We rent surveillance aircraft to security and survey crews, who fly them from yards and field edges and handle them roughly.
We need an electric hybrid VTOL quadplane: it takes off and lands on four lift rotors, and cruises on a fixed wing.

1. Volume: 200 aircraft a year.
2. Two hours in the air on one charge, take-off and landing included, cruising at no less than 14 m/s.
3. A clear forward view for our 19 mm micro camera, which has an M2 hole in each side. Payload at the nose is up to 0.15 kg.
4. It stands and starts on a pad 2 m square, turning blades included.
5. No more than 6.5 kg ready to fly, with payload.
6. Full lift thrust of at least 1.5 times its actual weight with payload, for gusty sites.
7. It lands at 1 m/s on every flight, and now and then at 1.5 m/s with the lift rotors cut. Nothing may break, and no propeller may touch the ground.
8. It comes apart with hex keys for the van, with no piece longer than 1,300 mm.
9. Our chargers take six-cell lithium-ion packs, 21.6 V nominal. Crews change the pack without tools, and its balance must not depend on where they put it.
10. A damaged propeller or lift motor is exchanged on site without glue or solder. Crews must not be able to connect power with the poles reversed.
11. Dry, dusty sites from 0 to 40 °C.
12. The maker should be an established builder of small unmanned aircraft, with machining, sheet and tube work, composites, moulding, printing, woodwork and electronics assembly in house or at regular suppliers, and access to casting, forging and tooling firms.

## Design

**1. What the needs add up to**

I size for 5.4 kg wired plus 0.15 kg of payload: 5.55 kg, or 54.4 N. Four cases govern:
- hover, 13.6 N a rotor
- full thrust, 24 N a rotor
- full pitch input, with one pair at 24 N and the other idle
- a landing at 1.5 m/s without lift

**2. Lift rotors on two booms under the wing**

Four separate arms would need four strong roots in a light body. Two booms hang from spars that the wing needs anyway. They lie 272 mm out, with motors 930 mm apart.

The rotors are 13 inch (330 mm). In plan their discs clear the fuselage by about 70 mm and the trailing edge by about 30 mm. A 15 inch rotor would leave about 5 mm there.

- Hover: ideal power is 13.6 N x 8.1 m/s = 110 W a rotor. At 70% and 5,870 rpm that is 0.26 N m, against 0.28 rated. That is too close on an assumed 70%, so the motor's heat in hover at 40 °C must be measured.
- Full thrust takes about 0.44 N m against a peak of 0.45, so it is for seconds only.
- The boom is 16 x 14 carbon tube. Full thrust gives 24 N x 450 mm = 10.8 N m, about 80 MPa beside the saddle's dowel hole, before the local rise at its edge.

The rotors' centre lies 3 mm from the main spar, so equal thrust loads almost only that spar. At full pitch input the saddles see 97 N up and 73 N down. Over 236 mm to the root rib, with no help from the joiners inside, that is about 85 MPa in the 20 x 18 main spar and 140 MPa in the 14 x 12 rear spar.

Across the middle the rear joiner alone carries the rear spar's bending. A tube there would let the rear blades rise an estimated 16 to 18 mm, to within a few millimetres of the tail. So it is a solid carbon rod of 11.9 mm, with 984 mm⁴ against the tube's 513, for 37 g more.

**3. A hollow wing of dense foam**

The wing has 0.55 m² and spans 1,720 mm. It needs a lift coefficient of 0.63 at 16 m/s and 0.82 at 14 m/s.

I take foam of 150 kg/m³, which dents less in rental use than bead foam of 30. A solid wing would weigh 0.55 m² x 22 mm x 150 = 1.8 kg. So each half is a ribbed shell with a 3.8 mm wall, closed by a 3 mm skin. In the light foam the whole aircraft is estimated at 4.5 kg; rotors and legs are sized for the heavier one.

**4. Pusher, flat V-tail and a fin below**

A propeller in the nose would turn in front of the camera, so the cruise motor stands behind the tail. At a lift-to-drag ratio of 10 and half efficiency, cruise takes 54.4 N x 16 m/s / 10 / 0.5 = 174 W. At 7,000 rpm that is about 0.2 N m, against 0.35 rated.

A tail on the boom ends would share them with the rear motors, and the booms must come off. A V-tail on the fuselage avoids that. Its 20° of dihedral carries the panels more than 20 mm over the rear discs; a level tail would lie in them. A steeper V would steady the heading but lose pitch power: cos² is 0.88 at 20° and 0.67 at 35°. I keep 20° and add a ventral fin of about 1.7 dm².

The panels are set 6° nose down, to leave the ruddervators travel for transition.

**5. Control surfaces**

Each surface hangs on a clear film hinge and has one 0.35 N m servo. The horn is 22.5 mm long and the servo arm 16, so the surface gets 0.49 N m at stall and 0.21 held. An aileron at 16 m/s needs about 157 Pa x 0.017 m² x 0.062 m x 0.5 = 0.08 N m.

**6. Balance that the crew can't change**

A tray with sliding adjustment would invite mistakes. The pack stands between the front former and two plywood stops, with 1 mm of play at each end. That moves the balance by 0.3 mm either way. The balance lies within 5 mm of the rotors' centre; full payload moves it about 12 mm forward.

The pack is 6S4P, 20 Ah, 432 Wh. All motors at peak draw 4 x 22 + 34 = 122 A; the pack gives 180.

**7. Legs that spend the landing energy**

A stiff skid with 5 mm of give would average 1.5² / (2 x 0.005) = 225 m/s², or 23 g. Four 7 mm glass-fibre rods, sloping at 24°, bend instead. With 40 GPa and even sharing they give 17.5 N/mm together:

| Landing | Stroke | Load a leg | Stress at the socket |
|---|---|---|---|
| 1 m/s, rotors lifting | 18 mm | 78 N | 330 MPa |
| 1.5 m/s, rotors cut | 30 mm | 131 N | 560 MPa |

The fin's shoe stands 28 mm up and the pusher's tips 34, so the shoe touches first, up to about 7° nose-up.

**8. Foam body on a plywood frame**

Foam alone can't hold the pack or the wing screws. Seven plywood formers and the battery's tray are glued into grooves in two shells, and a plywood deck across their open top. The deck is the tail's upper chord, and a 4 x 1 carbon strip in each shell's belly is the lower.

**9. Power, plugs and air**

- Pack to distribution board: EC8 plug, then a power module with a 150 A fuse.
- Wing: a D-sub at each root mates by itself as the wing comes down on its guide pins.
- Booms: one keyed XT30 plug for each lift controller.
- Lift motors: bullet plugs could be swapped, and a backward rotor flips the aircraft. So each controller has a keyed three-pole MR30 socket soldered to its end, for 22 A against a peak of 30. All motors' plugs are wired alike, and the socket's wiring sets the direction. The workshop runs every motor, spares too, to check it.
- The cruise motor joins by bullet plugs.
- The battery leads run low on the right, twisted, away from the compass.
- A scoop and a grille air the inside. The lift controllers and both kinds of motor stand in the open.

**10. Making, at 200 a year**

- Shells, hatch, wings, tail panels and control surfaces: foam steamed in two-part moulds. Faces need draft, and edges at least 3.4 mm.
- Wing skins: die-cut foam sheet.
- Formers, trays, deck and fin: 3 mm plywood, laser-cut. Hinges: laser-cut PET.
- Ribs, saddles, sockets, horns and fairings: printed PA12. Injection moulds for so many small shapes don't suit this volume.
- Motor mounts and clamp caps: milled 6061-T6. One cap serves all eight boom clamps.
- Clamp bars: sawn and tapped. Plates and posts: turned. Dome: formed PETG. Pushrods: threaded stainless wire.
- Distribution board: our own, in six-layer FR4.
- Bought: tubes, rods, motors, propellers, servos, pack, other electronics and fasteners.

**11. Assembly and service**

1. Glue up the frame, fit the electronics, and glue on the deck.
2. Glue the strips into the shells, then frame, yoke and tail ring into the left shell. Close with the right.
3. Fit cruise drive, fin, legs, tail and nose.
4. Build each wing half round its spars, root rib and saddle, then clamp on the boom.
5. Join the halves, lower the wing, and drive four M4 screws.
6. Fit the pack and hatch, and the propellers last.

A lift propeller comes off with two M3 screws, and a lift motor with four and its plug. A boom comes off with four screws and two plugs. Threadlocker would have to be renewed after every trip in the van, so these screws and the wing's four have a dry nylon patch too. Crews replace a screw once it turns in by finger, and the kit holds spares.

**12. Check against the brief**

| Need | Verdict |
|---|---|
| 200 a year | Processes suit it; not costed |
| 2 h at 14 m/s or more | To be tested: 90% of 432 Wh less 25 Wh for hover, at 174 W for the motor and 8 W for electronics, gives 2.0 h at 16 m/s, with no reserve. So the flight controller is set to cruise at 14 m/s: 54.4 x 14 / 10 / 0.5 = 152 W gives 364 / 160 = 2.3 h, if the lift-to-drag ratio holds there |
| Camera, 0.15 kg | Met to about 48° either side of straight ahead; a wider lens sees the front rotors. The bracket takes the M2 holes |
| 2 m pad | Met: 1.72 x 1.33 m over turning blades |
| 6.5 kg | Met by estimate: 5.59 kg, with the 37 g for the solid joiner |
| Thrust 1.5 | Not shown: 1.7 on a standard day, with the front pair limiting. At 40 °C thinner air leaves about 1.6 at the same speed, and a nearly empty pack may not hold 7,800 rpm. I have to measure it there; if it falls short, the motors need a faster winding |
| Landings | To be tested; at 1.5 m/s the shoe touches. If two legs took it all, they would give 44 mm, more than the pusher's 34, at 830 MPa. Uneven and nose-up landings, the fin's load and the legs' fatigue must be worked out first, and the legs thickened if need be |
| 1,300 mm pieces | Met: the fuselage is 1,160 mm, and a boom 1,260 mm with its blades in line |
| Pack | Met: 21.6 V, magnetic hatch, straps, fixed stops |
| Exchange on site | Met: fresh threadlocker is a glue, so the M3 screws of lift propellers and lift motors have a dry nylon patch instead, and every spare brings new ones. A lift motor's keyed plug fits one way only. The kit holds the hex keys and an 8 mm spanner for the pusher's nut. But either hand of propeller fits any lift motor, and a wrong one flips the aircraft: propellers and mounts need matching marks, which aren't in the model yet |
| Reversed poles | Met for crews: plugs are keyed |
| 0 to 40 °C, dust | To be tested: two hours at 14 m/s need 80% of the pack, also at 0 °C, and scoop and grille have no dust filter yet |

Weak spots, all but the last still open:
- At full pitch input the rear blades still rise an estimated 12 to 14 mm, which leaves about 6 mm to the tail. With 65 GPa in the rear spar and 100 in its joiner, the solid rod raises their stiffness from 108 to 155 N m². The saddle's rise from bending along the joiner falls from 4.1 to 2.8 mm, and the blades' by three times the difference. A strike could bring the aircraft down, so the gap has to be measured, with the fuselage tied down and the rear pair at full thrust for seconds. If it is smaller, the rear spar and its joiner need stiffer carbon.
- Even with the fin, the airframe's own heading stability is low, so the flight controller must help. Whether the ruddervators give it enough yaw has to be worked out; if not, the fin must grow.
- One motor at full thrust on a tied-down aircraft puts an estimated 25 MPa in the nylon root ribs. It must never be a lasting load, and the ribs' strength at 40 °C has to be worked out; their 3 mm walls may have to be thicker.
- The saddle takes its XT30 socket either way round, so the workshop must check polarity. The keyed plug turns with its socket, so only crossed wires can reverse a controller and burn it; the check comes before the pack is first plugged in.

I won't release the aircraft until the gap between rear blades and tail has been measured and the other open points are settled.

design.py (build123d, millimetres) builds the pieces and their assembly, and ends with product, the parts list, where each made piece names the folder of its shop programs. Its other words: bodies: what moves as one, the first standing still; joins: how the copies of a body hold; joints: a tree, each at 0 in the pose drawn; loops: pins that close a linkage; cables: drawn only; order: each copy with the way it comes from, and how far; show: about six seconds of the product at work; yearly: how many are made in a year; spec: the ratings, loads, sizes and flows of such a product; drives: what moves each axis; tools: tool points with their payload; balances: it walks, flies, swims or balances. Part 1 of 4:

FILE: design.py
"""Electric hybrid VTOL quadplane: foam airframe with a V-tail and a ventral fin, four lift rotors on two booms, and a pusher propeller.

x runs forward from the wing's leading edge, y toward the left wing, z up from the floor.
"""
import math
from bisect import bisect
from functools import cache

from build123d import *


ADD, CUT, KEEP = Mode.ADD, Mode.SUBTRACT, Mode.INTERSECT
SIDES = (1, -1)  # left, right
UP, DOWN, FORE, AFT = (0, 0, 1), (0, 0, -1), (1, 0, 0), (-1, 0, 0)
DRAFT = 0.7  # degrees, on foam faces that are glued
POCKET_DRAFT = 2
SEAM_DRAFT = 1.5  # of the fuselage's top and bottom, beside its seam
SHUT_OFF = 4  # degrees, where the halves of a foam mould close on each other
EDGE = 3.4  # trailing edges are as thin as the foam fills
PLY = 3
TAB_PLAY = 0.2
M2_CLEAR, M3_CLEAR, M4_CLEAR = 2.2, 3.4, 4.5

# Wing: span station, leading edge, trailing edge, thickness, thickness at three quarters of the chord
WING_Z = 160
WING_ROWS = [
    (-2, 24, -358, 35, 16.5), (20, 24, -358, 35, 16.5), (40, 22, -356, 35, 16.5), (60, 14, -352, 35, 16.5),
    (80, 5, -348, 35, 16.5), (105, 1, -346, 35, 16.5), (140, 0, -345, 35, 16.5), (200, 0, -345, 35, 16.4),
    (280, 0, -344, 34.7, 16.3), (370, -2, -342, 34, 16.1), (460, -4, -340, 33, 16), (530, -7, -338, 32, 16),
    (590, -12, -336, 30.5, 16), (635, -18, -334, 29, 16), (675, -29, -332, 27.5, 15.8), (712, -45, -330, 25.5, 15.5),
    (748, -63, -328, 23, 15.1), (782, -81, -324, 20, 13.8), (812, -102, -318, 16.5, 11.8), (834, -125, -308, 13, 9.6),
    (849, -151, -293, 10, 7.6), (857, -176, -274, 7.8, 6), (860, -198, -254, 6.5, 5)]
CHORD_ZERO, CHORD_RISE = -360, 0.026  # the chord plane leaves the flat underside here, with this slope
WING_WALL, SKIN = 3.8, 3  # the foam is too dense for a solid wing, so this is a ribbed shell closed by a flat skin
SKIN_OUTLINE = [(-14, 0.6), (-34, 100), (-36, 458), (-49, 640), (-74, 715), (-127, 815), (-262, 815), (-262, 450), (-305, 440), (-305, 0.6)]
LEDGE, RIB, WEB = 4, 3.4, 5
RIBS_Y = (55, 135, 215, 291, 375, 458, 555, 640, 715)
MAIN_SPAR = dict(x=-72, z=13, d=20, length=560)  # both spars lie on the skin; they hold the booms in pitch by bending and by torsion
REAR_SPAR = dict(x=-225, z=10, d=14, length=380)
SPARS = (MAIN_SPAR, REAR_SPAR)
SPAR_WALL, SPAR_ROOT, JOINER_L, JOINER_PLAY = 1, 1.5, 300, 0.1
EYE_WALL, EYE_PLAY, LEAD_IN, ROOT_EYE_L, SADDLE_EYE_L, SADDLE_WEB = 2, 0.15, 0.6, 36, 20, 4
WING_SCREWS_X, WING_SCREW_Y = (-114, -245), 24
SEAT_D, SEAT_FLOOR, SEAT_TOPS = 13, 12, (29, 14.5)
ROOT_RIB_Y, ROOT_RIB_WALL = (12, 26), 3  # a channel, open inboard
GUIDE_PIN, GUIDE_D, GUIDE_L = (REAR_SPAR["x"], 14), 5, 10
ROOT_PLUG, DSUB_FLANGE, DSUB_SHELL, DSUB_HOLES, DSUB_GAP = (-172, 34), (69.3, 12.5, 1), (55, 8), 63.5, 6.8  # D-sub 21WA4 in shell C
DSUB_BACK, DSUB_PLAY, LUG_T, LUG_H = (57.7, 10.7), 0.3, 3.5, 8  # its rear shell to MIL-DTL-24308 size 4, and the lugs beside it
DSUB_POWER, DSUB_HOOD, DSUB_CUPS = (24, 17), 10.5, 11  # its power contacts from the middle; what stands behind the plug's flange, and the socket's
CHANNEL_X, CHANNEL_H, SERVO_LEAD_Z = (-201, -136), 13, 12  # cable way through the ribs
AILERON_X, AILERON_Y, HINGE_Z, AILERON_SLOPE = -275, (467, 744), 13, 9
AILERON_LINK_Y = 500
AILERON_TRAVEL, RUDDERVATOR_TRAVEL = (-28, 22), (-20, 28)  # down, up
HINGE_GAP, HINGE_LAND, AILERON_STRIP_W, RUDDER_STRIP_W, STRIP_T = 1.6, 2, 26, 24, 0.1  # clear tape, 11 or more on each side of the gap

# Fuselage: station, bottom, top, half width, fullness of the section, wall
HULL_ROWS = [
    (-712, 151, 197, 23, 2, 3.6), (-690, 149.5, 198.5, 24.5, 2, 5), (-650, 148.5, 199.5, 26.5, 2.1, 6),
    (-560, 145, 200, 32.5, 2.4, 6), (-470, 136, 196, 38.5, 2.6, 6), (-412, 123, 185, 42, 2.8, 6), (-358, 110, 176, 46, 3, 6),
    (-295, 93, 178, 51, 3, 6), (-235, 85, 180, 53, 3, 6), (20, 85, 180, 53, 3, 6), (110, 84, 178, 52, 3, 6),
    (200, 84, 176, 50, 3.2, 6), (257, 86, 171, 45, 3.3, 6), (300, 91, 163, 38, 2.7, 6), (337, 96, 157, 31, 2.3, 6), (364, 99.5, 153.5, 27, 2, 6)]
OVER_HULL = 240  # a height that clears the whole fuselage
TAIL_END, NOSE_JOINT, DOME_X, NOSE_Z, DOME_R = -710, 337, 362, 126.5, 25.5
DECK_Z, DECK_X = WING_Z - PLY, (-412, 264)
LAND_DRAFT = 3  # the shells' edge falls away under the deck, and leaves a wedge for the glue
TONGUE_X = -502  # the deck runs on inside the tail
GROOVE, FORMER_RING = 2.5, 8
NOSE_RIDGE = 0.2  # the nose former's groove is so much deeper at the seam, for draft
FRONT_FORMER_X, MIDDLE_FORMER_X, BAY_FORMER_X, MAIN_FORMER_X, REAR_FORMER_X, TAIL_FORMER_X = 247, 137, 0, -56, -232, -411  # rear faces
NOSE_FORMER_X, YOKE_X, RING_X, RING_L = NOSE_JOINT - PLY, -570, -676, 20
TRAY_Z, REAR_TRAY_Z, TRAY_HALF, TRAY_NECK, TAB_W, TAB_Y = 98, 134, 31.8, 28, 10, 16
HATCH_X, COVER_X, COVER_SCREW_X, COVER_RAMP = (25.5, 263), (-411, -359.5), -386, 31
GRILLE_X, GRILLE_SLOT, GRILLE_PITCH, GRILLE_SLOTS = -366, (7, 4.5), 6.5, 6
VEE_HALF, VEE_DEPTH = 34, 1.2  # the sunk wedge between the cover's screw and its front edge
GRIP_X, GRIP_PEG_Y, GRIP_PEG_Z, GRIP_TOP = 166, 9, 173, 185.5
MAGNETS, MAGNET_D = [(x, s * y) for x, y in ((90, 40), (165, 40), (254, 20)) for s in SIDES], 6
BAY_X, BAY_HALF = (BAY_FORMER_X + 9, FRONT_FORMER_X), 35  # the pack lifts straight out ahead of the wing
LEAD_NOTCH = (26, 84, 42.5)  # in the deck, for the battery's leads and the hatch's rear lugs
LEG_D, LEG_L, LEG_DROP, LEG_END = 7, 185, 24, 5
SKID_Y, SKID_D, SKID_L, SKID_TOE, SKID_PLAY = 180, 6, 300, 10, 0.2  # the runners reach SKID_TOE past the front legs
FOOT_D, FOOT_L, FOOT_NECK_D, FOOT_NECK_L = 12, 18, 11.5, 22
SOCKET_T, SOCKET_HALF, SOCKET_GRIP, SOCKET_WALL, SOCKET_KEEL_Z = 13, 26, 33, 3.7, 74
FIN_X, FIN_TOE, FIN_Z, SHOE_L, SHOE_T = (-706, -470), -640, 31, 44, 3  # the fin holds the heading and guards the pusher, and clears the legs' stroke
FORK_L, FORK_W, FORK_DEPTH, FORK_SCREW = 20, 11, 15, 8.5  # the fin's forks, and their screws, under the belly
BELLY_NOTCH = (-466, -436, 7)  # for the cruise controller's leads
LONGERON_T, LONGERON_Y = 1, (8.5, 12.5)  # a carbon strip in each shell's belly is the tail's lower chord, as the deck is its upper
LONGERON_SEAT, LONGERON_PLAY = 5.5, 0.2  # its seat over the belly's outside, and its play
LONGERON_X = (-561, REAR_FORMER_X + (PLY - SOCKET_T) / 2 - LONGERON_PLAY)  # from the tail yoke to the rear skid socket
SCOOP = (-427, 176)
AERIAL, AERIAL_PEG, COAX_HOLE, COAX_WAY = (-570, -46, 126), (-556, 159), (-606, 162), (-11, 156)
PITOT, SWITCH = (300, 118), (-95, 140)  # x and z on the left side
PITOT_D, PITOT_MAST, PITOT_IN, NIPPLE_Z, SWITCH_D = 5, 8, 19, 2.1, 8
GPS = (-82, 29)
GPS_LEAD, GPS_SEAT_Z = (-96, 42), 37
GPS_FOOT = [(-140, 3), (-39, 3), (-39, 29), (-82, 29), (-104, 15), (-140, 8)]  # the base runs out aft, along the wing's seam

# V-tail: span station, leading edge, trailing edge, thickness, thickness at three quarters of the chord
TAIL_ROWS = [
    (-16, -440, -646, 20, 9.2), (4, -448, -657, 20, 9.2), (26, -469, -670, 20, 9.3), (52, -492, -686, 19.5, 9.4),
    (80, -519, -702, 18.5, 9.4), (108, -546, -719, 17, 9.2), (135, -574, -735, 14.5, 8.9), (158, -599, -748, 12.4, 8.4),
    (178, -624, -759, 10.8, 7.8), (192, -647, -763, 9.2, 6.8), (201, -674, -761, 7.4, 5.6), (205, -699, -754, 6, 4.8), (206.5, -720, -745, 5, 4.3)]
DIHEDRAL, TAIL_Y, TAIL_Z = 20, 32, 174
TAIL_SETTING, TAIL_SETTING_X = 6, -550  # the tail is set nose down about this station, so that it trims the wing and leaves the ruddervators their travel
ROOT_X, ROOT_TAPER = -580, 0.062  # the root face crosses TAIL_Y here, and follows the fuselage's taper
RUDDER_X, RUDDER_SWEEP, RUDDER_SPAN, RUDDER_Z, RUDDER_SLOPE = -602, 31, (3, 176), 4.2, 4
RUDDER_LINK, TAIL_ROD_AHEAD, TAIL_ROD_D, TAIL_ROD_IN, TAIL_ROD_L = 24, 17, 4, 33, 150
TAIL_LEAD_AHEAD = 62

# Servo linkage, from the hinge line; it is the same at all four surfaces
LINK_L, SERVO_DROP, ARM_R, HORN_T, BALL_STAND = 45, 6.5, 16, 3, 3
BALL_Y = HORN_T / 2 + BALL_STAND
HORN_R = SERVO_DROP + ARM_R
SERVO_L, SERVO_W, SERVO_H, SERVO_SHAFT, SERVO_TOP, SERVO_LUG, SERVO_HOLES = 29, 13, 27, 7, 5, 6, 35  # 20 g mini servo
SERVO_MID = LINK_L + SERVO_L / 2 - SERVO_SHAFT
FRAME_L, FRAME_W, FRAME_Y, FRAME_T, FRAME_SCREWS = 58, 44, 16, 1.5, 51
SERVO_SEAT, SERVO_WINDOW, SEAT_BAR_H = (57, 42), (45, 38), 6
TAPPING_PILOT, TAPPING_CLEAR = 1.8, 2.5
HORN_FOOT, HORN_TONGUE = (-26, -7.5), (-18, -11)
RUDDER_HORN_Z = 8.8
LINK_SHANK, PUSHROD_L, PUSHROD_D, PUSHROD_THREAD = 14, 30, 2, 9

# Booms and lift drives
BOOM_Y, BOOM_Z, BOOM_D = 272, 143, 16  # the rear rotors run over 20 under the tail
PIN_D, PIN_L, PIN_SEAT, PIN_BOSS = 3, 8, 5, 9  # dowels that clock the booms and the motors
BOOM_PLUG_X, BOOM_PLUG_Z = 19, -4.3  # from the middle of the saddle, and from the wing's underside
FRONT_X, REAR_X, MOTOR_GAP = 390, -540, 25
ROTORS = [  # name, x, side, hand (1: anticlockwise from above), angle of the blades
    ("front left", FRONT_X, 1, -1, 73), ("front right", FRONT_X, -1, 1, 136),
    ("rear right", REAR_X, -1, -1, 34), ("rear left", REAR_X, 1, 1, -32)]
CLAMP_L, CLAMP_W, CLAMP_SCREW_Y, CLAMP_GAP, CAP_EAR, CAP_CROWN, CAP_H, CAP_BEVEL = 18, 32, 12, 0.3, 6, 17, 9.6, 3
BAR_W, BAR_T, BAR_FLOOR, BAR_PLAY = 12, 6, 1, 0.2  # the saddles' clamp screws draw on a tapped bar over the boom, with 0.6 N m beyond the drag of their nylon patch
MOUNT_T, MOUNT_EAR, MOUNT_KEEL, MOUNT_R, MOUNT_TIP, MOUNT_FILLET = 4, 6.5, 10.6, 17, 44, 6
CLAMP_X = -MOTOR_GAP - CLAMP_L / 2
MOTOR_HOLES = [(12.5 * math.cos(math.radians(a)), 12.5 * math.sin(math.radians(a))) for a in (45, 135, 225, 315)]  # 4 x M3 on a 25 circle
MOTOR_D, MOTOR_H, BEARINGS_Z = 46, 22, (0.5, 12)
PROP_HUB_D, PROP_HUB_H, PROP_HOLES = 18, 5, [(-6, 0), (6, 0)]  # 2 x M3, 12 apart
PLATE_D, PLATE_T, PLATE_BORE, PLATE_CHAMFER, M3_CLOSE = 19, 2, 4.2, 0.4, 3.2
LIFT_BLADE = [(7.8, 9, 3.8, 0), (14, 11.5, 3.7, 4), (26, 17.5, 3.5, 16), (46, 27, 3, 25), (72, 31, 2.6, 20), (100, 28, 2.2, 14.7), (128, 23, 1.8, 11.6), (150, 17, 1.4, 10), (161, 12, 1.1, 9.3), (165, 6, 0.8, 9)]  # radius, chord, thickness, angle
LIFT_CAMBER = 0.04  # of the chord; with 6.5 inches of pitch a rotor gives 24 N at 7800 rpm and 0.44 N m
ESC_X, ESC_SIZE = (263, -412), (56, 8, 18)  # they leave room for the motors' plugs
LEAD_D, LEAD_Y, SIGNAL_OFFSET = 3, 9.4, (7.7, 4.3)
WRAPS_X, WRAP_T = (45, 140, 215, -305), 0.4

# Cruise drive
THRUST_Z, CRUISE_L, CRUISE_SEAT, CRUISE_HUB, CRUISE_HAND = 174, 36, 42, 10, -1
CRUISE_X, CRUISE_TURN = TAIL_END - 2, 45  # the motor stands behind the tail, in free air
CARRIER_D, CARRIER_T, CARRIER_SCREWS, CARRIER_SEAT_R = 37, 4, (RING_X + 4.5, RING_X + 13), 21.5
CARRIER_L = RING_X + RING_L - 2 - CRUISE_X
VENT_R, VENT_D = 12.5, 7
CRUISE_ESC_AT, CRUISE_ESC, CRUISE_PLUG_AT = (-610, 110), (60, 24, 11), (-534, 116)  # x and z on the fin's left face
TIES_X, TIE_W, TIE_T = (-628, -592), 4.8, 1
CRUISE_HOLES = [(-12.5, 0), (12.5, 0), (0, -9.5), (0, 9.5)]  # 4 x M3 on a 19 x 25 cross
CRUISE_BLADE = [(6, 10, 6.5, 10), (12, 11.5, 6.2, 18), (22, 16, 5, 35), (42, 23, 3.6, 33), (66, 26, 2.8, 23), (92, 23, 2.2, 17), (116, 17, 1.7, 14), (133, 11, 1.2, 12), (139.7, 5, 0.8, 11)]

# Battery and avionics
FLOOR = TRAY_Z + PLY
BATTERY, CELL_R, PACK_PLAY = (216, 66, 58), 11, 1
BATTERY_X = FRONT_FORMER_X - PACK_PLAY - BATTERY[0] / 2  # between its stops the pack puts the balance within 5 of the rotors' centre, and 9% of the chord ahead of the neutral point
STOP_X, STOP_H, STOP_TAB = BATTERY_X - BATTERY[0] / 2 - PACK_PLAY, 26, (10, 20)
STRAPS_X, STRAP_W, STRAP_T, STRAP_SLOT = (108, 210), 20, 2, (25, 31)
RIBBON_X, RIBBON_W, PACK_PLUG_X, PACK_PLUG_FOOT = -11, 15, 11, 1  # from the pack's middle
SIGNAL_Y, SIGNAL_Z = 37, (125, 131)  # the leads of airspeed sensor and camera run on the left, the battery's on the right
MODULE, MODULE_SIZE = (-27, -26), (38, 10, 30)  # low on the right, far from the compass
CONTROLLER_X, CONTROLLER_Y, CONTROLLER, PAD_T = -90, 8, (54, 39, 17), 3
BOARD_X, BOARD, BOARD_T, BOARD_R = -176, (88, 68), 1.6, 3
POST_D, POST_H, POST_SHANK, POST_CHAMFER = 7, 5, 5, 0.3
BOARD_HOLES = [(u * 39.5, v * 21) for u in SIDES for v in SIDES]
BOARD_TOP = FLOOR + POST_H + BOARD_T
BATTERY_PADS, BATTERY_PITCH, BATTERY_HOLE = (23, 0, 90), 14, 4.5  # places on the board, from its middle
LIFT_PADS = {"J2": (24.5, 30, 0), "J3": (24.5, -30, 0), "J12": (-16.5, 30, 180), "J13": (-16.5, -30, 180)}  # front left and right, rear left and right
LIFT_PITCH, LIFT_HOLE = 7.8, 2.15
CRUISE_PADS, CRUISE_PITCH, CRUISE_HOLE = (-25, 0, 90), 8.8, 3
WING_PLUGS = {"J5": (4, 30, 0), "J6": (4, -30, 0)}
SMALL_PLUGS = {"J7": (-30, 30, 0), "J8": (-30, -30, 0), "J9": (-38, -8, 90)}  # tail servos, cruise signal
VIDEO_PLUG = (-38, 7, 90)  # the only plug with two pins, so that no servo or signal lead fits on its 12 V
OUTPUT_PLUG = (39, 0, 90)
RECEIVER, TELEMETRY, VIDEO = (-292, 14), (-304, -15), (-366, 5)
BUZZER, AIRSPEED_Z, AIRSPEED_SIZE = (-125, 24), 131, (20, 16, 7)
CAMERA_X, NOSE_SCREW_Z, BRACKET_T = 353, 16, 4
COLLAR_BORE, COLLAR_SCREW_X, COLLAR_SCREW_R, COLLAR_SCREW_ANGLE = 48, 345, 25.5, 45


# ---------------------------------------------------------------- helpers

def sin(degrees):
    return math.sin(math.radians(degrees))


def cos(degrees):
    return math.cos(math.radians(degrees))


def tan(degrees):
    return math.tan(math.radians(degrees))


def at(origin, z=UP, x=None):
    """The place whose z axis, and x axis if given, point these ways."""
    return Location(Plane(origin, x_dir=x or (FORE if abs(Vector(z).normalized().X) < 1e-9 else Vector(UP).cross(Vector(z))), z_dir=z))


def slab(x0, x1, y0, y1, z0, z1, mode=ADD):
    """A box between these faces, in the part being built."""
    with Locations(((x0 + x1) / 2, (y0 + y1) / 2, (z0 + z1) / 2)):
        Box(abs(x1 - x0), abs(y1 - y0), abs(z1 - z0), mode=mode)


def peg(start, way, d, length, mode=ADD, taper=0):
    """A cylinder from start along way, in the part being built; it narrows by taper degrees."""
    with Locations(at(start, way)):
        if taper:
            Cone(d / 2, d / 2 - length * tan(taper), length, align=(Align.CENTER, Align.CENTER, Align.MIN), mode=mode)
        else:
            Cylinder(d / 2, length, align=(Align.CENTER, Align.CENTER, Align.MIN), mode=mode)


def patch(x0, x1, y0, y1, r=0, plane=Plane.XY):
    """A sketch of a rectangle between these edges."""
    with BuildSketch(plane) as sketch:
        with Locations(((x0 + x1) / 2, (y0 + y1) / 2)):
            RectangleRounded(abs(x1 - x0), abs(y1 - y0), r) if r else Rectangle(abs(x1 - x0), abs(y1 - y0))
    return sketch.sketch


def figure(points, plane=Plane.XY, r=0):
    """A sketch of a polygon, with its corners rounded by r."""
    turn = sum(a[0] * b[1] - a[1] * b[0] for a, b in zip(points, points[1:] + points[:1]))
    with BuildSketch(plane) as sketch:
        Polygon(*(points if turn > 0 else points[::-1]), align=None)
        if r:
            fillet(sketch.vertices(), r)
    return sketch.sketch


def across(y):
    """The plane at y with axes x and z; it faces right."""
    return Plane.XZ.offset(-y)


def faired(rows, x):
    """The row at x, on curves through the rows that never overshoot them."""
    rates = [[(v - u) / (b[0] - a[0]) for u, v in zip(a, b)] for a, b in zip(rows, rows[1:])]
    slopes = [rates[0], *([2 * p * q / (p + q) if p * q > 0 else 0 for p, q in zip(a, b)] for a, b in zip(rates, rates[1:])), rates[-1]]
    k = min(max(bisect([row[0] for row in rows], x) - 1, 0), len(rows) - 2)
    h = rows[k + 1][0] - rows[k][0]
    t = (x - rows[k][0]) / h
    return [(1 + 2 * t) * (1 - t) ** 2 * a + t * (1 - t) ** 2 * h * p + t * t * (3 - 2 * t) * b + t * t * (t - 1) * h * q
            for a, b, p, q in zip(rows[k], rows[k + 1], slopes[k], slopes[k + 1])]


def closed(points, *corners, tangents=None):
    """A face bounded by a spline through points, and by straight lines back over the corners."""
    back = [points[-1], *corners, points[0]]
    curve = Edge.make_spline(points, tangents, parameters=list(range(len(points))), scale=False)
    return Face(Wire([curve, *(Edge.make_line(a, b) for a, b in zip(back, back[1:]))]))


def flipped(part, side):
    """The left part as it is, or its mirror image for the right."""
    return part if side > 0 else part.mirror(Plane.XZ)


# ---------------------------------------------------------------- wing

def wing_section(y, lead, trail, thick, rear):
    """A flat-bottomed section like the Clark Y, from the trailing edge over the nose."""
    nose = CHORD_RISE * (lead - CHORD_ZERO)
    heights = [EDGE, rear, 0.55 * thick + 0.6 * rear, thick, *(nose + k * (thick - nose) for k in (0.975, 0.8, 0.54, 0.27)), nose, 0.5 * nose, 0.12 * nose, -0.2 * nose]
    points = [(lead - (lead - trail) * (1 - k / 8) ** 2, y, z) for k, z in enumerate(heights)]
    return closed(points, (trail, y, heights[-1]))


@cache
def wing_loft():
    with BuildPart() as wing:
        loft([wing_section(*row) for row in WING_ROWS])
        split(bisect_by=Plane.XY)
    return wing.part


CHORD_PLANE = Plane((CHORD_ZERO, 0, 0), x_dir=(1, 0, CHORD_RISE), z_dir=(-CHORD_RISE, 0, 1))
AILERON_HINGE = Plane((AILERON_X, 0, HINGE_Z))  # x forward, y outward along the hinge line


SADDLE_MID = (MAIN_SPAR["x"] + REAR_SPAR["x"]) / 2


def strip_land(hinge, slope, width, y0, y1):
    """What is taken off the upper face to give the hinge strip a flat land."""
    with BuildPart() as land:
        extrude(patch(-width / 2 - 0.3, width / 2 + 0.3, y0, y1, plane=Plane(hinge.location * Rot(0, -slope, 0))), 4, taper=-30)
    return land.part


@cache
def wing_outside(side):
    """The left wing half before it is hollowed; side says which holes it has."""
    with BuildPart() as wing:
        add(wing_loft())
        root = Plane(CHORD_PLANE.origin, x_dir=(0, 1, 0), z_dir=CHORD_PLANE.x_dir)
        extrude(figure([(0, 0), (60 * tan(DRAFT), 60), (-9, 60), (-9, -60), (60 * tan(DRAFT), -60)], root.offset(-20)), 440, mode=CUT)
        extrude(patch(-400, AILERON_X + HINGE_GAP / 2 - 0.2, AILERON_Y[0] - 1, AILERON_Y[1] + 1, plane=Plane.XY.offset(-1)), 30, taper=-1, mode=CUT)
        add(strip_land(AILERON_HINGE, AILERON_SLOPE, AILERON_STRIP_W, AILERON_Y[0] - 0.5, AILERON_Y[1] + 0.5), mode=CUT)
        for x, top in zip(WING_SCREWS_X, SEAT_TOPS):  # ways to the wing screws
            peg((x, WING_SCREW_Y, top - 1), UP, 8.4, 14, CUT, -POCKET_DRAFT)
        if side > 0:  # for the antenna's lead
            peg((*GPS_LEAD, 26), UP, 6, 12, CUT, -POCKET_DRAFT)
    return wing.part


def spar_notch(x, z, d, y0, y1, floor, draft=POCKET_DRAFT):
    """A notch from below with a round top, along y."""
    flare = (z - floor) * tan(draft)
    side_x, side_z = d / 2 * cos(draft), z + d / 2 * sin(draft)
    with BuildPart() as notch:
        with BuildSketch(across(y1)):
            with BuildLine():
                ThreePointArc((x - side_x, side_z), (x, z + d / 2), (x + side_x, side_z))
                Polyline((x + side_x, side_z), (x + d / 2 + flare, floor), (x - d / 2 - flare, floor), (x - side_x, side_z))
            make_face()
        extrude(amount=y1 - y0, dir=(0, -1, 0))
    return notch.part


@cache
def wing_room():
    """The bays between the ribs, the webs over the spars, the skin's rebate and the notches for spars and cables; all open downward."""
    with BuildSketch(Plane.XY.offset(1)) as bays:
        add(figure(SKIN_OUTLINE))
        offset(amount=-LEDGE, kind=Kind.INTERSECTION)
        with Locations([(-170, y) for y in RIBS_Y]):
            Rectangle(300, RIB, mode=CUT)
        fillet(bays.vertices(), 5)
    with BuildPart() as room:
        extrude(bays.sketch, 36, dir=UP, taper=POCKET_DRAFT)
        add(Pos(0, 0, -WING_WALL) * wing_loft(), mode=KEEP)
        for spar in SPARS:
            for y0, y1 in ((ROOT_EYE_L + 1.3, BOOM_Y - SADDLE_EYE_L / 2 - 1.3), (BOOM_Y + SADDLE_EYE_L / 2 + 1.3, spar["length"] - 5)):
                extrude(patch(spar["x"] - WEB / 2, spar["x"] + WEB / 2, y0, y1, plane=Plane.XY.offset(0.5)), 36, taper=-POCKET_DRAFT, mode=CUT)
        extrude(figure([(x, y if y > 1 else -3) for x, y in SKIN_OUTLINE], Plane.XY.offset(-1)), SKIN + 1, taper=POCKET_DRAFT)
        for spar in SPARS:
            add(spar_notch(spar["x"], spar["z"], spar["d"], 12, SPAR_ROOT + spar["length"] + 6, 2))
            add(spar_notch(spar["x"], spar["z"], spar["d"] + 2 * EYE_WALL + 0.4, -3, 14, 2, SHUT_OFF))  # runs out through the root face
        extrude(patch(*CHANNEL_X, 30, BOOM_Y - 30, plane=Plane.XY.offset(2)), CHANNEL_H, taper=POCKET_DRAFT)
        extrude(patch(ROOT_PLUG[0] - 6, ROOT_PLUG[0] + 6, BOOM_Y, AILERON_LINK_Y - 10, plane=Plane.XY.offset(2)), CHANNEL_H, taper=POCKET_DRAFT)
    return room.part


def make_wing(side):
    with BuildPart() as wing:
        add(wing_outside(side))
        add(wing_room(), mode=CUT)
    return flipped(wing.part, side)


def make_left_wing():
    return make_wing(1)


def make_right_wing():
    return make_wing(-1)


def make_wing_skin():
    """Closes the wing from below, and caps the spars; turned over, it serves the right half"""
    with BuildPart() as skin:
        with BuildSketch():
            add(figure(SKIN_OUTLINE))
            offset(amount=-0.3, kind=Kind.INTERSECTION)
            add(patch(WING_SCREWS_X[1] - SEAT_D / 2 - 0.5, MAIN_SPAR["x"] + 10, -5, ROOT_PLUG[1] + 8), mode=CUT)  # for the root rib
            with Locations([(spar["x"], BOOM_Y) for spar in SPARS]):
                Rectangle(CLAMP_L + 0.6, SADDLE_EYE_L + 0.6, mode=CUT)
            add(patch(SADDLE_MID - 34, SADDLE_MID + 34, BOOM_Y - 48, BOOM_Y + 12, 4), mode=CUT)  # for the booms' sockets and their leads
            with Locations((AILERON_X + SERVO_MID, AILERON_LINK_Y + FRAME_Y)):
                RectangleRounded(SERVO_SEAT[0] + 0.1, SERVO_SEAT[1] + 0.1, 3, mode=CUT)
        extrude(amount=SKIN)
    return skin.part


def behind_hinge(hinge, thick, travel):
    """All that lies behind a control surface's front face, which is bevelled for its downward travel."""
    bevel = thick * tan(travel)
    with BuildPart() as room:
        profile = [(-HINGE_GAP / 2 - 0.1, 6), (-HINGE_GAP / 2, -HINGE_LAND), (-bevel - 0.5, -thick), (-bevel - 4.5, -thick - 8), (-120, -thick - 8), (-120, 6)]
        extrude(figure(profile, Plane(hinge.origin, x_dir=hinge.x_dir, z_dir=-hinge.y_dir)), 900, both=True)
    return room.part


def horn_slot(link, depth):
    """The slot in a control surface's underside for the horn's tongue."""
    with BuildPart() as slot:
        extrude(patch(HORN_TONGUE[0] - 0.3, HORN_TONGUE[1] + 0.3, -HORN_T / 2 - 0.3, HORN_T / 2 + 0.3, plane=link.offset(-depth - 1)), 3.6, taper=POCKET_DRAFT)
    return slot.part


AILERON_LINK = Plane((AILERON_X, AILERON_LINK_Y, HINGE_Z))


def make_aileron(side):
    with BuildPart() as aileron:
        add(wing_loft())
        extrude(patch(-400, AILERON_X + 5, *AILERON_Y, plane=Plane.XY.offset(-1)), 30, taper=DRAFT, mode=KEEP)
        add(behind_hinge(AILERON_HINGE, HINGE_Z, -AILERON_TRAVEL[0]), mode=KEEP)
        add(strip_land(AILERON_HINGE, AILERON_SLOPE, AILERON_STRIP_W, AILERON_Y[0] - 5, AILERON_Y[1] + 5), mode=CUT)
        add(horn_slot(AILERON_LINK, HINGE_Z), mode=CUT)
    return flipped(aileron.part, side)


def make_left_aileron():
    return make_aileron(1)


def make_right_aileron():
    return make_aileron(-1)


AILERON_STRIP_L, RUDDER_STRIP_L = AILERON_Y[1] - AILERON_Y[0] - 2, 190


def make_strip(width, length):
    with BuildPart() as strip:
        extrude(patch(-width / 2, width / 2, -length / 2, length / 2, 1), STRIP_T)
    return strip.part


def make_aileron_hinge():
    return make_strip(AILERON_STRIP_W, AILERON_STRIP_L)


def make_tail_hinge():
    return make_strip(RUDDER_STRIP_W, RUDDER_STRIP_L)


def spar_bore(spar, y, way, d, length):
    """A bore along a spar's axis with a lead-in at its mouth, in the part being built."""
    peg((spar["x"], y, spar["z"]), (0, way, 0), d, length, CUT)
    peg((spar["x"], y, spar["z"]), (0, way, 0), d + 2 * LEAD_IN, LEAD_IN + 0.5, CUT, 45)


PLUG_SEAT_Z = DSUB_GAP - PLY + DSUB_FLANGE[2]
DSUB_SCREWS = [ROOT_PLUG[0] + end * DSUB_HOLES / 2 for end in SIDES]


def make_root_rib(side):
    """Stops both spars on a shoulder, takes their twist to the wing screws, and carries the wing's plug and the pin that guides it home"""
    (inboard, outboard), rear = ROOT_RIB_Y, WING_SCREWS_X[1]
    with BuildPart() as hollow:
        ends = (REAR_SPAR["x"] + REAR_SPAR["d"] / 2 + 5, MAIN_SPAR["x"] - MAIN_SPAR["d"] / 2)  # both flanges run into solid round the eyes
        extrude(patch(*ends, 0, outboard - ROOT_RIB_WALL, 8, Plane.XY.offset(ROOT_RIB_WALL)), 40)
        add(Pos(0, 0, -WING_WALL - ROOT_RIB_WALL) * wing_loft(), mode=KEEP)
    with BuildPart() as rib:
        slab(rear, MAIN_SPAR["x"], inboard, outboard, 0, 40)
        add(Pos(0, 0, -WING_WALL) * wing_loft(), mode=KEEP)
        add(hollow.part, mode=CUT)
        for spar in SPARS:
            peg((spar["x"], SPAR_ROOT - 1, spar["z"]), (0, 1, 0), spar["d"] + 2 * EYE_WALL, ROOT_EYE_L - SPAR_ROOT + 1)
            slab(spar["x"] - 4, spar["x"] + 4, 8, ROOT_EYE_L, 0, SKIN + 1)
        for x, top in zip(WING_SCREWS_X, SEAT_TOPS):
            peg((x, WING_SCREW_Y, 0), UP, SEAT_D, top)
            peg((x, WING_SCREW_Y, 0), UP, M4_CLEAR, top, CUT)
            peg((x, WING_SCREW_Y, SEAT_FLOOR), UP, 8, 30, CUT)
        for end, x in zip(SIDES, DSUB_SCREWS):  # lugs that stand clear of the plug's rear shell, each with a trap for its nut
            slab(ROOT_PLUG[0] + end * (DSUB_BACK[0] / 2 + DSUB_PLAY), x + end * 5, WING_SCREW_Y, ROOT_PLUG[1] + 5.3, PLUG_SEAT_Z, PLUG_SEAT_Z + LUG_H)
            peg((x, ROOT_PLUG[1], PLUG_SEAT_Z), UP, M3_CLOSE, LUG_H, CUT)
            with BuildSketch(Plane((x, ROOT_PLUG[1], PLUG_SEAT_Z + LUG_T))):
                RegularPolygon(5.7 / 2, 6, major_radius=False, rotation=30)
            extrude(amount=LUG_H, mode=CUT)
        peg((*GUIDE_PIN, 0), DOWN, GUIDE_D, GUIDE_L - 4)
        peg((*GUIDE_PIN, 4 - GUIDE_L), DOWN, GUIDE_D, 4, taper=20)
        for spar in SPARS:
            spar_bore(spar, ROOT_EYE_L, -1, spar["d"] + EYE_PLAY, ROOT_EYE_L - SPAR_ROOT)
            peg((spar["x"], 0, spar["z"]), (0, 1, 0), spar["d"] - 2 * SPAR_WALL + 0.4, SPAR_ROOT + 1, CUT)
    return flipped(rib.part, side)


def make_left_root_rib():
    return make_root_rib(1)


def make_right_root_rib():
    return make_root_rib(-1)


SADDLE_FACE, BOOM_TOP = BOOM_Z - WING_Z + CLAMP_GAP, BOOM_Z - WING_Z + BOOM_D / 2
BAR_Z, PIN_X = BOOM_TOP + BAR_FLOOR, MAIN_SPAR["x"] - (CLAMP_L + PIN_BOSS) / 2
BOOM_SOCKETS = [at((SADDLE_MID + way * BOOM_PLUG_X, 0, BOOM_PLUG_Z), (way, 0, 0), (0, 1, 0)) for way in SIDES]  # in the left saddle; plus is inboard


def make_boom_saddle():
    """A rib between the wing's skins that hangs the boom from both spars, and holds the sockets of its two controllers"""
    with BuildPart() as saddle:
        slab(REAR_SPAR["x"], MAIN_SPAR["x"], -SADDLE_WEB / 2, SADDLE_WEB / 2, SKIN, 40)
        add(Pos(0, -BOOM_Y, -WING_WALL) * wing_loft(), mode=KEEP)
        peg((ROOT_PLUG[0], -SADDLE_WEB, SERVO_LEAD_Z), (0, 1, 0), 10, 2 * SADDLE_WEB, CUT)  # for the servo's lead and its plug
        for spar in SPARS:
            x, z, d = spar["x"], spar["z"], spar["d"]
            extrude(patch(x - CLAMP_L / 2, x + CLAMP_L / 2, -CLAMP_W / 2, CLAMP_W / 2, 3, Plane.XY.offset(SADDLE_FACE)), BAR_Z - SADDLE_FACE)
            slab(x - CLAMP_L / 2 + 0.5, x + CLAMP_L / 2 - 0.5, -SADDLE_EYE_L / 2, SADDLE_EYE_L / 2, BOOM_TOP, z)
            peg((x, -SADDLE_EYE_L / 2, z), (0, 1, 0), d + 2 * EYE_WALL, SADDLE_EYE_L)
            for s in SIDES:
                spar_bore(spar, s * SADDLE_EYE_L / 2, -s, d + EYE_PLAY, SADDLE_EYE_L)
                peg((x, s * CLAMP_SCREW_Y, SADDLE_FACE), UP, M3_CLEAR, BAR_Z - SADDLE_FACE, CUT)
            slab(x - (BAR_W + BAR_PLAY) / 2, x + (BAR_W + BAR_PLAY) / 2, -CLAMP_W, CLAMP_W, BAR_Z, BAR_Z + BAR_T + BAR_PLAY, CUT)  # for the clamp bar
        slab(PIN_X - PIN_BOSS / 2, PIN_X + PIN_BOSS / 2 + 1, -PIN_BOSS / 2, PIN_BOSS / 2, BOOM_TOP - 3, BOOM_TOP + PIN_SEAT + 2.5)
        for place in BOOM_SOCKETS:
            x, way = place.position.X, Plane(place).z_dir.X
            slab(x, x + way * (XT30[2] - 1), -9.3, 9.3, BOOM_TOP + 0.5, 0)
            slab(x, x + way * (XT30[2] - 1), -SADDLE_WEB / 2, SADDLE_WEB / 2, 0, SKIN)
            with Locations(place):  # takes its socket either way round, so that the saddle serves both wings
                Box(XT30[0] + 0.2, XT30[1] + 0.2, XT30[2], align=(Align.CENTER, Align.CENTER, Align.MIN), mode=CUT)
        peg((-300, 0, BOOM_Z - WING_Z), FORE, BOOM_D, 300, CUT)
        peg((PIN_X, 0, BOOM_TOP + PIN_SEAT), DOWN, PIN_D, PIN_L, CUT)
    return saddle.part


def make_clamp_bar():
    """Lies through the saddle and takes both screws of a cap, so that they only press the nylon down on the boom"""
    with BuildPart() as bar:
        slab(-BAR_W / 2, BAR_W / 2, -CLAMP_W / 2, CLAMP_W / 2, 0, BAR_T)
        for s in SIDES:
            peg((0, s * CLAMP_SCREW_Y, 0), UP, 3, BAR_T, CUT)  # M3
    return bar.part


def make_antenna_base():
    """Levels the satellite antenna on the wing; the lead passes down through it."""
    with BuildPart() as base:
        peg((*GPS, 26), UP, 48, GPS_SEAT_Z - 26)
        extrude(figure(GPS_FOOT, Plane.XY.offset(24), 2), GPS_SEAT_Z - 24)
        add(wing_loft(), mode=CUT)
        peg((*GPS_LEAD, 20), UP, 6, 20, CUT)
    return base.part


# ---------------------------------------------------------------- tail

def tail_points(lead, trail, thick, rear):
    """A symmetric section as (x, height), from the trailing edge over the nose and back."""
    half = [EDGE, rear, 0.55 * (thick + rear), 0.98 * thick, thick, 0.9 * thick, 0.68 * thick, 0.37 * thick]
    return [(lead - (lead - trail) * (1 - k / 8) ** 2, t / 2) for k, t in enumerate([*half, 0, *(-t for t in half[::-1])])]


@cache
def tail_loft():
    with BuildPart() as tail:
        loft([closed([(x, span, z) for x, z in tail_points(*row)]) for span, *row in TAIL_ROWS])
    return tail.part


TAIL_TILT = Pos(TAIL_SETTING_X, 0, TAIL_Z) * Rot(0, TAIL_SETTING, 0) * Pos(-TAIL_SETTING_X, 0, -TAIL_Z)
TAIL_PLANE = Plane(TAIL_TILT * at((0, TAIL_Y, TAIL_Z), (0, -sin(DIHEDRAL), cos(DIHEDRAL))))  # the left panel's axes in the aircraft
ROOT_FACE = Plane((ROOT_X, 0, 0), z_dir=(-ROOT_TAPER, cos(DIHEDRAL), -sin(DIHEDRAL)))  # in the panel; it faces outward
RUDDER_HINGE = Plane((RUDDER_X, 0, RUDDER_Z), x_dir=(cos(RUDDER_SWEEP), sin(RUDDER_SWEEP), 0), z_dir=UP)
RUDDER_LINK_PLANE = Plane(RUDDER_HINGE.location * Pos(0, RUDDER_LINK, 0))
RUDDER_STRIP_MID = (RUDDER_SPAN[0] + RUDDER_SPAN[1]) / 2 / cos(RUDDER_SWEEP)
TAIL_ROD_ROOT = -TAIL_ROD_AHEAD * tan(RUDDER_SWEEP)  # along the hinge, where the rod leaves the panel
TAIL_ROD = RUDDER_HINGE.location * at((TAIL_ROD_AHEAD, TAIL_ROD_ROOT - TAIL_ROD_IN, -RUDDER_Z), (0, 1, 0))


def round_servo(length, width, r, plane=Plane.XY, x=0):
    """A sketch of a rectangle about the middle of a servo's frame."""
    return patch(x - length / 2, x + length / 2, FRAME_Y - width / 2, FRAME_Y + width / 2, r, plane)


@cache
def tail_outside():
    cut_span = RUDDER_SPAN[1] + 3
    front = [(RUDDER_X - s * tan(RUDDER_SWEEP) + HINGE_GAP / 2 / cos(RUDDER_SWEEP), s) for s in (-30, cut_span)]
    with BuildPart() as panel:
        add(tail_loft())
        flat = round_servo(SERVO_SEAT[0] + 11, SERVO_SEAT[1] + 7, 5, RUDDER_LINK_PLANE.offset(-SERVO_W), SERVO_MID)  # round the servo's seat
        extrude(flat, 4, taper=-25)
        extrude(flat, -3, taper=-25, mode=CUT)
        split(bisect_by=ROOT_FACE)
        extrude(figure([*front, (-800, cut_span), (-800, -30)], Plane.XY.offset(-12)), 24, taper=-DRAFT, mode=CUT)
        add(strip_land(RUDDER_HINGE, RUDDER_SLOPE, RUDDER_STRIP_W, -30, RUDDER_STRIP_MID + RUDDER_STRIP_L / 2 + 1), mode=CUT)
    return panel.part


@cache
def tail_room():
    """The servo's pocket and the grooves for rod and lead, all open downward"""
    under = RUDDER_LINK_PLANE.offset(-SERVO_W - 2)
    with BuildPart() as room:
        extrude(patch(SERVO_MID - 15.8, SERVO_MID + 15.8, -3, SERVO_TOP + SERVO_H + 1.2, 1.5, under), SERVO_W + 2.2, taper=POCKET_DRAFT)
        extrude(patch(SERVO_MID - 22, SERVO_MID + 22, 5, 22.5, 1.5, under), SERVO_W + 1.6, taper=POCKET_DRAFT)
        extrude(round_servo(SERVO_SEAT[0] + 0.4, SERVO_SEAT[1] + 0.4, 3, under, SERVO_MID), SKIN + 2, taper=POCKET_DRAFT)
        extrude(round_servo(SERVO_SEAT[0] + 0.4, 16.5, 1.5, under, SERVO_MID), SEAT_BAR_H + 2.2, taper=POCKET_DRAFT)
        extrude(patch(TAIL_LEAD_AHEAD - 2.5, TAIL_LEAD_AHEAD + 2.5, -85, 0, plane=under), SERVO_W - 1.5, taper=POCKET_DRAFT)
        rod_end = TAIL_ROD_ROOT - TAIL_ROD_IN + TAIL_ROD_L + 2
        add(Pos(0, 0, -RUDDER_Z) * RUDDER_HINGE.location * spar_notch(TAIL_ROD_AHEAD, 0, TAIL_ROD_D, -40, rod_end, -12))
    return room.part


def make_tail_panel(side):
    with BuildPart() as panel:
        add(tail_outside())
        add(tail_room(), mode=CUT)
    return flipped(panel.part, side)


def make_left_tail_panel():
    return make_tail_panel(1)


def make_right_tail_panel():
    return make_tail_panel(-1)


def make_ruddervator(side):
    with BuildPart() as rudder:
        add(tail_loft())
        extrude(patch(HORN_FOOT[0], HORN_FOOT[1] + 4, -5, 5, 1, RUDDER_LINK_PLANE.offset(-RUDDER_HORN_Z)), 3, taper=-25)  # seat of the horn
        extrude(patch(-800, -560, *RUDDER_SPAN, plane=Plane.XY.offset(-8)), 16, taper=DRAFT, mode=KEEP)
        add(behind_hinge(RUDDER_HINGE, RUDDER_HORN_Z, 28), mode=KEEP)
        add(strip_land(RUDDER_HINGE, RUDDER_SLOPE, RUDDER_STRIP_W, -30, 240), mode=CUT)
        add(horn_slot(RUDDER_LINK_PLANE, RUDDER_HORN_Z), mode=CUT)
    return flipped(rudder.part, side)


def make_left_ruddervator():
    return make_ruddervator(1)


def make_right_ruddervator():
    return make_ruddervator(-1)


# ---------------------------------------------------------------- servo linkage

def make_horn(depth):
    """The origin is on the hinge line, depth above the foot."""
    with BuildPart() as horn:
        extrude(patch(*HORN_FOOT, -4.5, 4.5, 1.5, Plane.XY.offset(-depth - 1.4)), 1.4)
        with BuildSketch(across(0)):
            add(figure([(HORN_FOOT[0] + 2, -depth - 1), (HORN_FOOT[1], -depth - 1), (1.5, 2.8 - HORN_R), (-1.5, -2.8 - HORN_R)]))
            add(patch(*HORN_TONGUE, -depth - 1, 2.3 - depth))
            with Locations((0, -HORN_R)):
                Circle(3.3)
                Circle(M2_CLEAR / 2, mode=CUT)
        extrude(amount=HORN_T / 2, both=True)
    return horn.part


def make_aileron_horn():
    return make_horn(HINGE_Z)


def make_tail_horn():
    return make_horn(RUDDER_HORN_Z)


LUG_Y = SERVO_TOP + SERVO_LUG


def make_servo_seat():
    """Glued flush into the foam; a boss at each end takes a screw of the servo's frame."""
    with BuildPart() as seat:
        extrude(round_servo(*SERVO_SEAT, 3), SKIN)
        extrude(round_servo(SERVO_SEAT[0], 12, 1.5), SEAT_BAR_H)
        extrude(round_servo(*SERVO_WINDOW, 1.5), SEAT_BAR_H, mode=CUT)
        for s in SIDES:
            peg((s * FRAME_SCREWS / 2, FRAME_Y, 0), UP, TAPPING_PILOT, SEAT_BAR_H, CUT)
    return seat.part


def make_servo_frame():
    """Carries the servo by its lugs and covers the pocket; it serves both sides."""
    with BuildPart() as frame:
        extrude(round_servo(FRAME_L, FRAME_W, 4), -FRAME_T)
        chamfer(frame.faces().sort_by(Axis.Z)[0].edges(), 0.6)
        extrude(patch(-20, 20, -HORN_T / 2 - 0.8, HORN_T / 2 + 0.8, 1.5), -FRAME_T, mode=CUT)
        for s in SIDES:
            slab(s * (SERVO_L / 2 + 0.3), s * 20.6, LUG_Y + 2, LUG_Y + 9.5, 0, 11)
            peg((s * SERVO_HOLES / 2, LUG_Y, SERVO_W / 2), (0, 1, 0), TAPPING_PILOT, 12, CUT)
            peg((s * FRAME_SCREWS / 2, FRAME_Y, 0), DOWN, TAPPING_CLEAR, FRAME_T, CUT)
    return frame.part


def make_servo():
    """The case; the output points along z from the top face."""
    with BuildPart() as case:
        extrude(patch(-SERVO_SHAFT, SERVO_L - SERVO_SHAFT, -SERVO_W / 2, SERVO_W / 2, 1.2), -SERVO_H)
        mid = SERVO_L / 2 - SERVO_SHAFT
        extrude(patch(mid - 20.5, mid + 20.5, -5.5, 5.5, 1.2, Plane.XY.offset(-SERVO_LUG)), -2)
        peg((0, 0, 0), UP, 11, 1.5)
        peg((0, 0, -5), UP, 5, 8, CUT)
        for s in SIDES:
            peg((mid + s * SERVO_HOLES / 2, 0, 0), DOWN, 2.4, 10, CUT)
    return case.part

def make_servo_output():
    """The splined output with its arm along x."""
    with BuildPart() as output:
        peg((0, 0, -5), UP, 5, 8)
        peg((0, 0, 1.8), UP, 7.4, SERVO_TOP - 1.8)
        with BuildSketch(Plane.XY.offset(SERVO_TOP)):
            add(figure([(0, -3.4), (ARM_R, -2.5), (ARM_R, 2.5), (0, 3.4)]))
            with Locations((ARM_R, 0)):
                Circle(2.6)
                Circle(M2_CLEAR / 2, mode=CUT)
        extrude(amount=HORN_T / 2, both=True)
        peg((0, 0, SERVO_TOP + HORN_T / 2), UP, 4, 0.8)
    return output.part


def make_link_eye():
    with BuildPart() as eye:
        Cylinder(3.4, 2.8)
        peg((2, 0, 0), FORE, 2.6, 4)
        peg((5, 0, 0), FORE, 4, LINK_SHANK - 5)
        Sphere(2.4, mode=CUT)
        peg((LINK_SHANK, 0, 0), AFT, 2, 8, CUT)
    return eye.part


def make_link_ball():
    """Its collar stands on the horn, toward -z."""
    with BuildPart() as ball:
        Sphere(2.4)
        slab(-3, 3, -3, 3, 2, 3, CUT)
        peg((0, 0, -BALL_STAND), UP, 3.4, 1.4)
        peg((0, 0, -4), UP, 2.1, 8, CUT)
    return ball.part


def make_pushrod():
    with BuildPart() as rod:
        peg((0, 0, 0), UP, PUSHROD_D, PUSHROD_L)
    return rod.part


# ---------------------------------------------------------------- fuselage

def hull_points(x, inset=0, start=0):
    """The left half of the section at x as (y, z), from top to bottom, inset from the outside. Top and bottom lean away from the seam, for draft."""
    _, low, high, wide, n, _ = faired(HULL_ROWS, x)
    mid, half, wide = (low + high) / 2, (high - low) / 2 - inset, wide - inset
    points = []
    for angle in range(0, 181, 15):
        r = (abs(cos(angle)) ** n + abs(sin(angle)) ** n) ** (-1 / n)
        y = start + (wide - start) * r * sin(angle)
        points.append((y, mid + (half - y * tan(SEAM_DRAFT)) * r * cos(angle)))
    return points


def wall_at(x):
    return faired(HULL_ROWS, x)[5]


def half_width(x, z, inset=0):
    _, low, high, wide, n, _ = faired(HULL_ROWS, x)
    return (wide - inset) * (1 - (abs(z - (low + high) / 2) / ((high - low) / 2 - inset - 0.7 * wide * tan(SEAM_DRAFT))) ** n) ** (1 / n)


def ridged(points, rise):
    """A half section whose top and bottom stand further out at the seam, for more draft there."""
    top, *flank, bottom = points
    return [(top[0], top[1] + rise), *flank, (bottom[0], bottom[1] - rise)]


def hull_section(x, inset, start, draft=SEAM_DRAFT):
    points = hull_points(x, inset, start)
    step = points[1][0] - points[0][0]
    points = ridged(points, step * (tan(draft) - tan(SEAM_DRAFT)) / 2)
    return closed([(x, y, z) for y, z in points], tangents=[Vector(0, s * step, -step * tan(draft)) for s in SIDES])


HULL_STATIONS = [HULL_ROWS[0][0] + k * (HULL_ROWS[-1][0] - HULL_ROWS[0][0]) / 44 for k in (0, 0.5, *range(1, 44), 43.5, 44)]  # half steps keep the ends fair


@cache
def hull():
    """The left half of the whole outside, from which shells, hatch, cover and collar are cut."""
    with BuildPart() as body:
        loft([hull_section(x, 0, -1) for x in HULL_STATIONS])
        split(bisect_by=Plane.XZ, keep=Keep.BOTTOM)
    return body.part


def both_halves(half):
    with BuildPart() as whole:
        add(half)
        mirror(about=Plane.XZ)
    return whole.part


def hull_between(x0, x1, inset):
    """A short length of the hull's left half, inset."""
    with BuildPart() as body:
        loft([hull_section(x0 + k * (x1 - x0) / 4, inset, -2) for k in range(5)])
    return body.part


def former_outline(x, inset=None, halves=SIDES, ridge=0):
    """The section at x as arcs, with y across and z up; by default the outline that lies in the shells' grooves."""
    points = ridged(hull_points(x, wall_at(x) - GROOVE if inset is None else inset), ridge)
    with BuildSketch() as outline:
        with BuildLine():
            for s in halves:
                for k in range(0, 12, 2):
                    ThreePointArc([(s * y, z) for y, z in points[k:k + 3]])
            if len(halves) == 1:
                Polyline(points[0], (-3, points[0][1] + 0.1), (-3, points[-1][1] - 0.1), points[-1])
        make_face()
    return outline.sketch


def station(x):
    """Where a former with its rear face at x lies."""
    return at((x, 0, 0), FORE, (0, 1, 0))


FORMERS = [*((x, PLY) for x in (NOSE_FORMER_X, FRONT_FORMER_X, MIDDLE_FORMER_X, BAY_FORMER_X, MAIN_FORMER_X, REAR_FORMER_X, TAIL_FORMER_X, YOKE_X)), (RING_X, RING_L)]


def belly(x):
    return faired(HULL_ROWS, x)[1]


TAIL_FORMER_FOOT = belly(TAIL_FORMER_X) + LONGERON_SEAT + LONGERON_T + LONGERON_PLAY


def groove(x, thick):
    """A former's groove in the left shell, with draft; the nose former's runs out through the shell's end, and the tail former's leaves the belly whole."""
    more, ridge = (3, NOSE_RIDGE) if x == NOSE_FORMER_X else (0, 0)
    foot = TAIL_FORMER_FOOT if x == TAIL_FORMER_X else 0
    with BuildPart() as ring:
        extrude(station(x - 2) * former_outline(x + PLY / 2, halves=(1,), ridge=ridge), thick + 4 + more, dir=FORE)
        wide = faired(HULL_ROWS, x)[3]
        extrude(patch(x - 0.05, x + thick + 0.05 + more, foot, OVER_HULL, plane=across(wide)), wide + 4, taper=-DRAFT, mode=KEEP)
    return ring.part


def shelf_outline(stations, z):
    """The plan of a plate whose edges lie in the shells' grooves at this height."""
    edge = [(x, half_width(x, z, wall_at(x) - GROOVE)) for x in stations]
    return figure([*edge, *((x, -y) for x, y in edge[::-1])])


def tongue_outline():
    """The deck's rear end."""
    return shelf_outline((TONGUE_X, (TONGUE_X + DECK_X[0]) / 2, DECK_X[0] + 2), DECK_Z + PLY / 2)


def floor_outline():
    """The battery tray under the pack, from former to former."""
    return shelf_outline((BAY_FORMER_X + 1, 70, MIDDLE_FORMER_X + 1, 195, 222, FRONT_FORMER_X + 1), TRAY_Z)


def shelf_groove(outline, z):
    """The groove in the left shell for a plate that lies on z, with draft."""
    box = outline.bounding_box()
    with BuildPart() as slot:
        extrude(patch(box.min.X - 0.05, box.max.X, z - 0.05, z + PLY + 0.05, plane=across(box.max.Y + 3)), box.max.Y + 5, taper=-DRAFT)
        extrude(Pos(0, 0, z - 2) * outline, PLY + 4, mode=KEEP)
    return slot.part


@cache
def deck_opening():
    """What is cut off the top of the shells, for deck, hatch, wing and cover. The deck lies on the wall's inner edge."""
    x0, x1 = DECK_X[0] - 2, DECK_X[1] + 2
    sections = []
    for x in (x0 + k * (x1 - x0) / 28 for k in range(29)):
        edge = half_width(x, DECK_Z, wall_at(x))
        land = [(y, DECK_Z + (edge - y) * tan(LAND_DRAFT)) for y in (-5, 60)]
        sections.append(figure([*land, (60, OVER_HULL - 1), (-5, OVER_HULL - 1)], Plane.YZ.offset(x)))
    with BuildPart() as opening:
        loft(sections)
        extrude(patch(*DECK_X, 0, OVER_HULL, plane=across(-6)), -70, taper=-DRAFT, mode=KEEP)
    return opening.part


def root_y(x):
    return TAIL_Y + ROOT_TAPER * (x - ROOT_X)


def tail_root_pad():
    """The fairing on which a tail panel is glued, at the tail's setting."""
    _, lead, trail, thick, rear = faired(TAIL_ROWS, 0)
    sections = []
    for inward, more in ((22, 6), (0, 1.2)):
        outline = tail_points(lead + 6 + more, trail + 30 - more, thick + 2 * more + 1.5, rear + 2 * more + 3.5)
        outline[0], outline[-1] = (outline[0][0], 3 + more), (outline[-1][0], -3 - more)
        sections.append(TAIL_TILT * closed([(x, root_y(x) - inward, TAIL_Z + (root_y(x) - TAIL_Y) * tan(DIHEDRAL) + z) for x, z in outline]))
    with BuildPart() as pad:
        loft(sections)
    return pad.part


def side_holes(side):
    """The holes through a shell's wall as x, z, width, height."""
    carrier = [(sum(CARRIER_SCREWS) / 2, THRUST_Z, 17, 8)] * (side > 0)
    ways = [TAIL_TILT * Pos(RUDDER_X + ahead / cos(RUDDER_SWEEP) + dx, 0, TAIL_Z - 1.5) for ahead, dx in ((TAIL_ROD_AHEAD, 2.5), (TAIL_LEAD_AHEAD, 0.5))]
    tail = [(way.position.X, way.position.Z, 13, 9) for way in ways]
    own = [(SCOOP[0], SCOOP[1] - 3.5, 18, 7), (*PITOT, PITOT_MAST + 0.1, PITOT_MAST + 0.1), (*SWITCH, SWITCH_D + 0.1, SWITCH_D + 0.1)] if side > 0 else [(*AERIAL_PEG, 5, 5), (*COAX_HOLE, 8, 8)]
    return carrier + tail + own


def wall_pins(side):
    pins = []
    for x, z, w, h in side_holes(side):
        y = half_width(x, z) - 18
        with BuildPart() as pin:
            with BuildSketch(across(y)):
                with Locations((x, z)):
                    Circle(w / 2 - 0.1) if w == h else RectangleRounded(w, h, 3)
            extrude(amount=-32, taper=-DRAFT)
        pins.append(pin.part)
    return pins


@cache
def shell_outside(side):
    """The left shell before it is hollowed; side says which holes it has."""
    with BuildPart() as shell:
        add(hull())
        add(tail_root_pad())
        extrude(patch(TAIL_END - 0.3, NOSE_JOINT + 0.3, 0, OVER_HULL, plane=across(-1)), -70, taper=DRAFT, mode=KEEP)
        add(deck_opening(), mode=CUT)
        add(wall_pins(side), mode=CUT)
    return shell.part


LEGS_X = [x + PLY / 2 for x in (BAY_FORMER_X, REAR_FORMER_X)]
FORKS_X = (YOKE_X + PLY / 2, RING_X + RING_L / 2)


def longeron_band(y, height, more=0):
    """A sketch at y of a band that follows the belly on the longerons' seat; it grows by more at both ends and downward."""
    x0, x1 = LONGERON_X
    low = [(x, belly(x) + LONGERON_SEAT - more) for x in (x0 - 2 + k * (x1 - x0 + 4) / 12 for k in range(13))]
    high = [(x, z + more + height) for x, z in low]
    with BuildSketch(across(y)) as band:
        with BuildLine():
            Spline(low)
            Line(low[-1], high[-1])
            Spline(high)
            Line(high[0], low[0])
        make_face()
        add(patch(x0 - more, x1 + more, 0, OVER_HULL), mode=KEEP)
    return band.sketch


def longeron_rebate():
    """The seat for a longeron in the left shell, open toward the seam, with draft."""
    wall = LONGERON_Y[1] + LONGERON_PLAY
    with BuildPart() as rebate:
        loft([longeron_band(y, 4, (wall - y) * tan(DRAFT)) for y in (wall, -1)])
    return rebate.part


def make_longeron():
    """A straight strip, sprung to the belly's curve as it is glued on its seat"""
    inner, outer = LONGERON_Y
    with BuildPart() as strip:
        extrude(longeron_band(outer, LONGERON_T), outer - inner, dir=(0, -1, 0))
    return strip.part
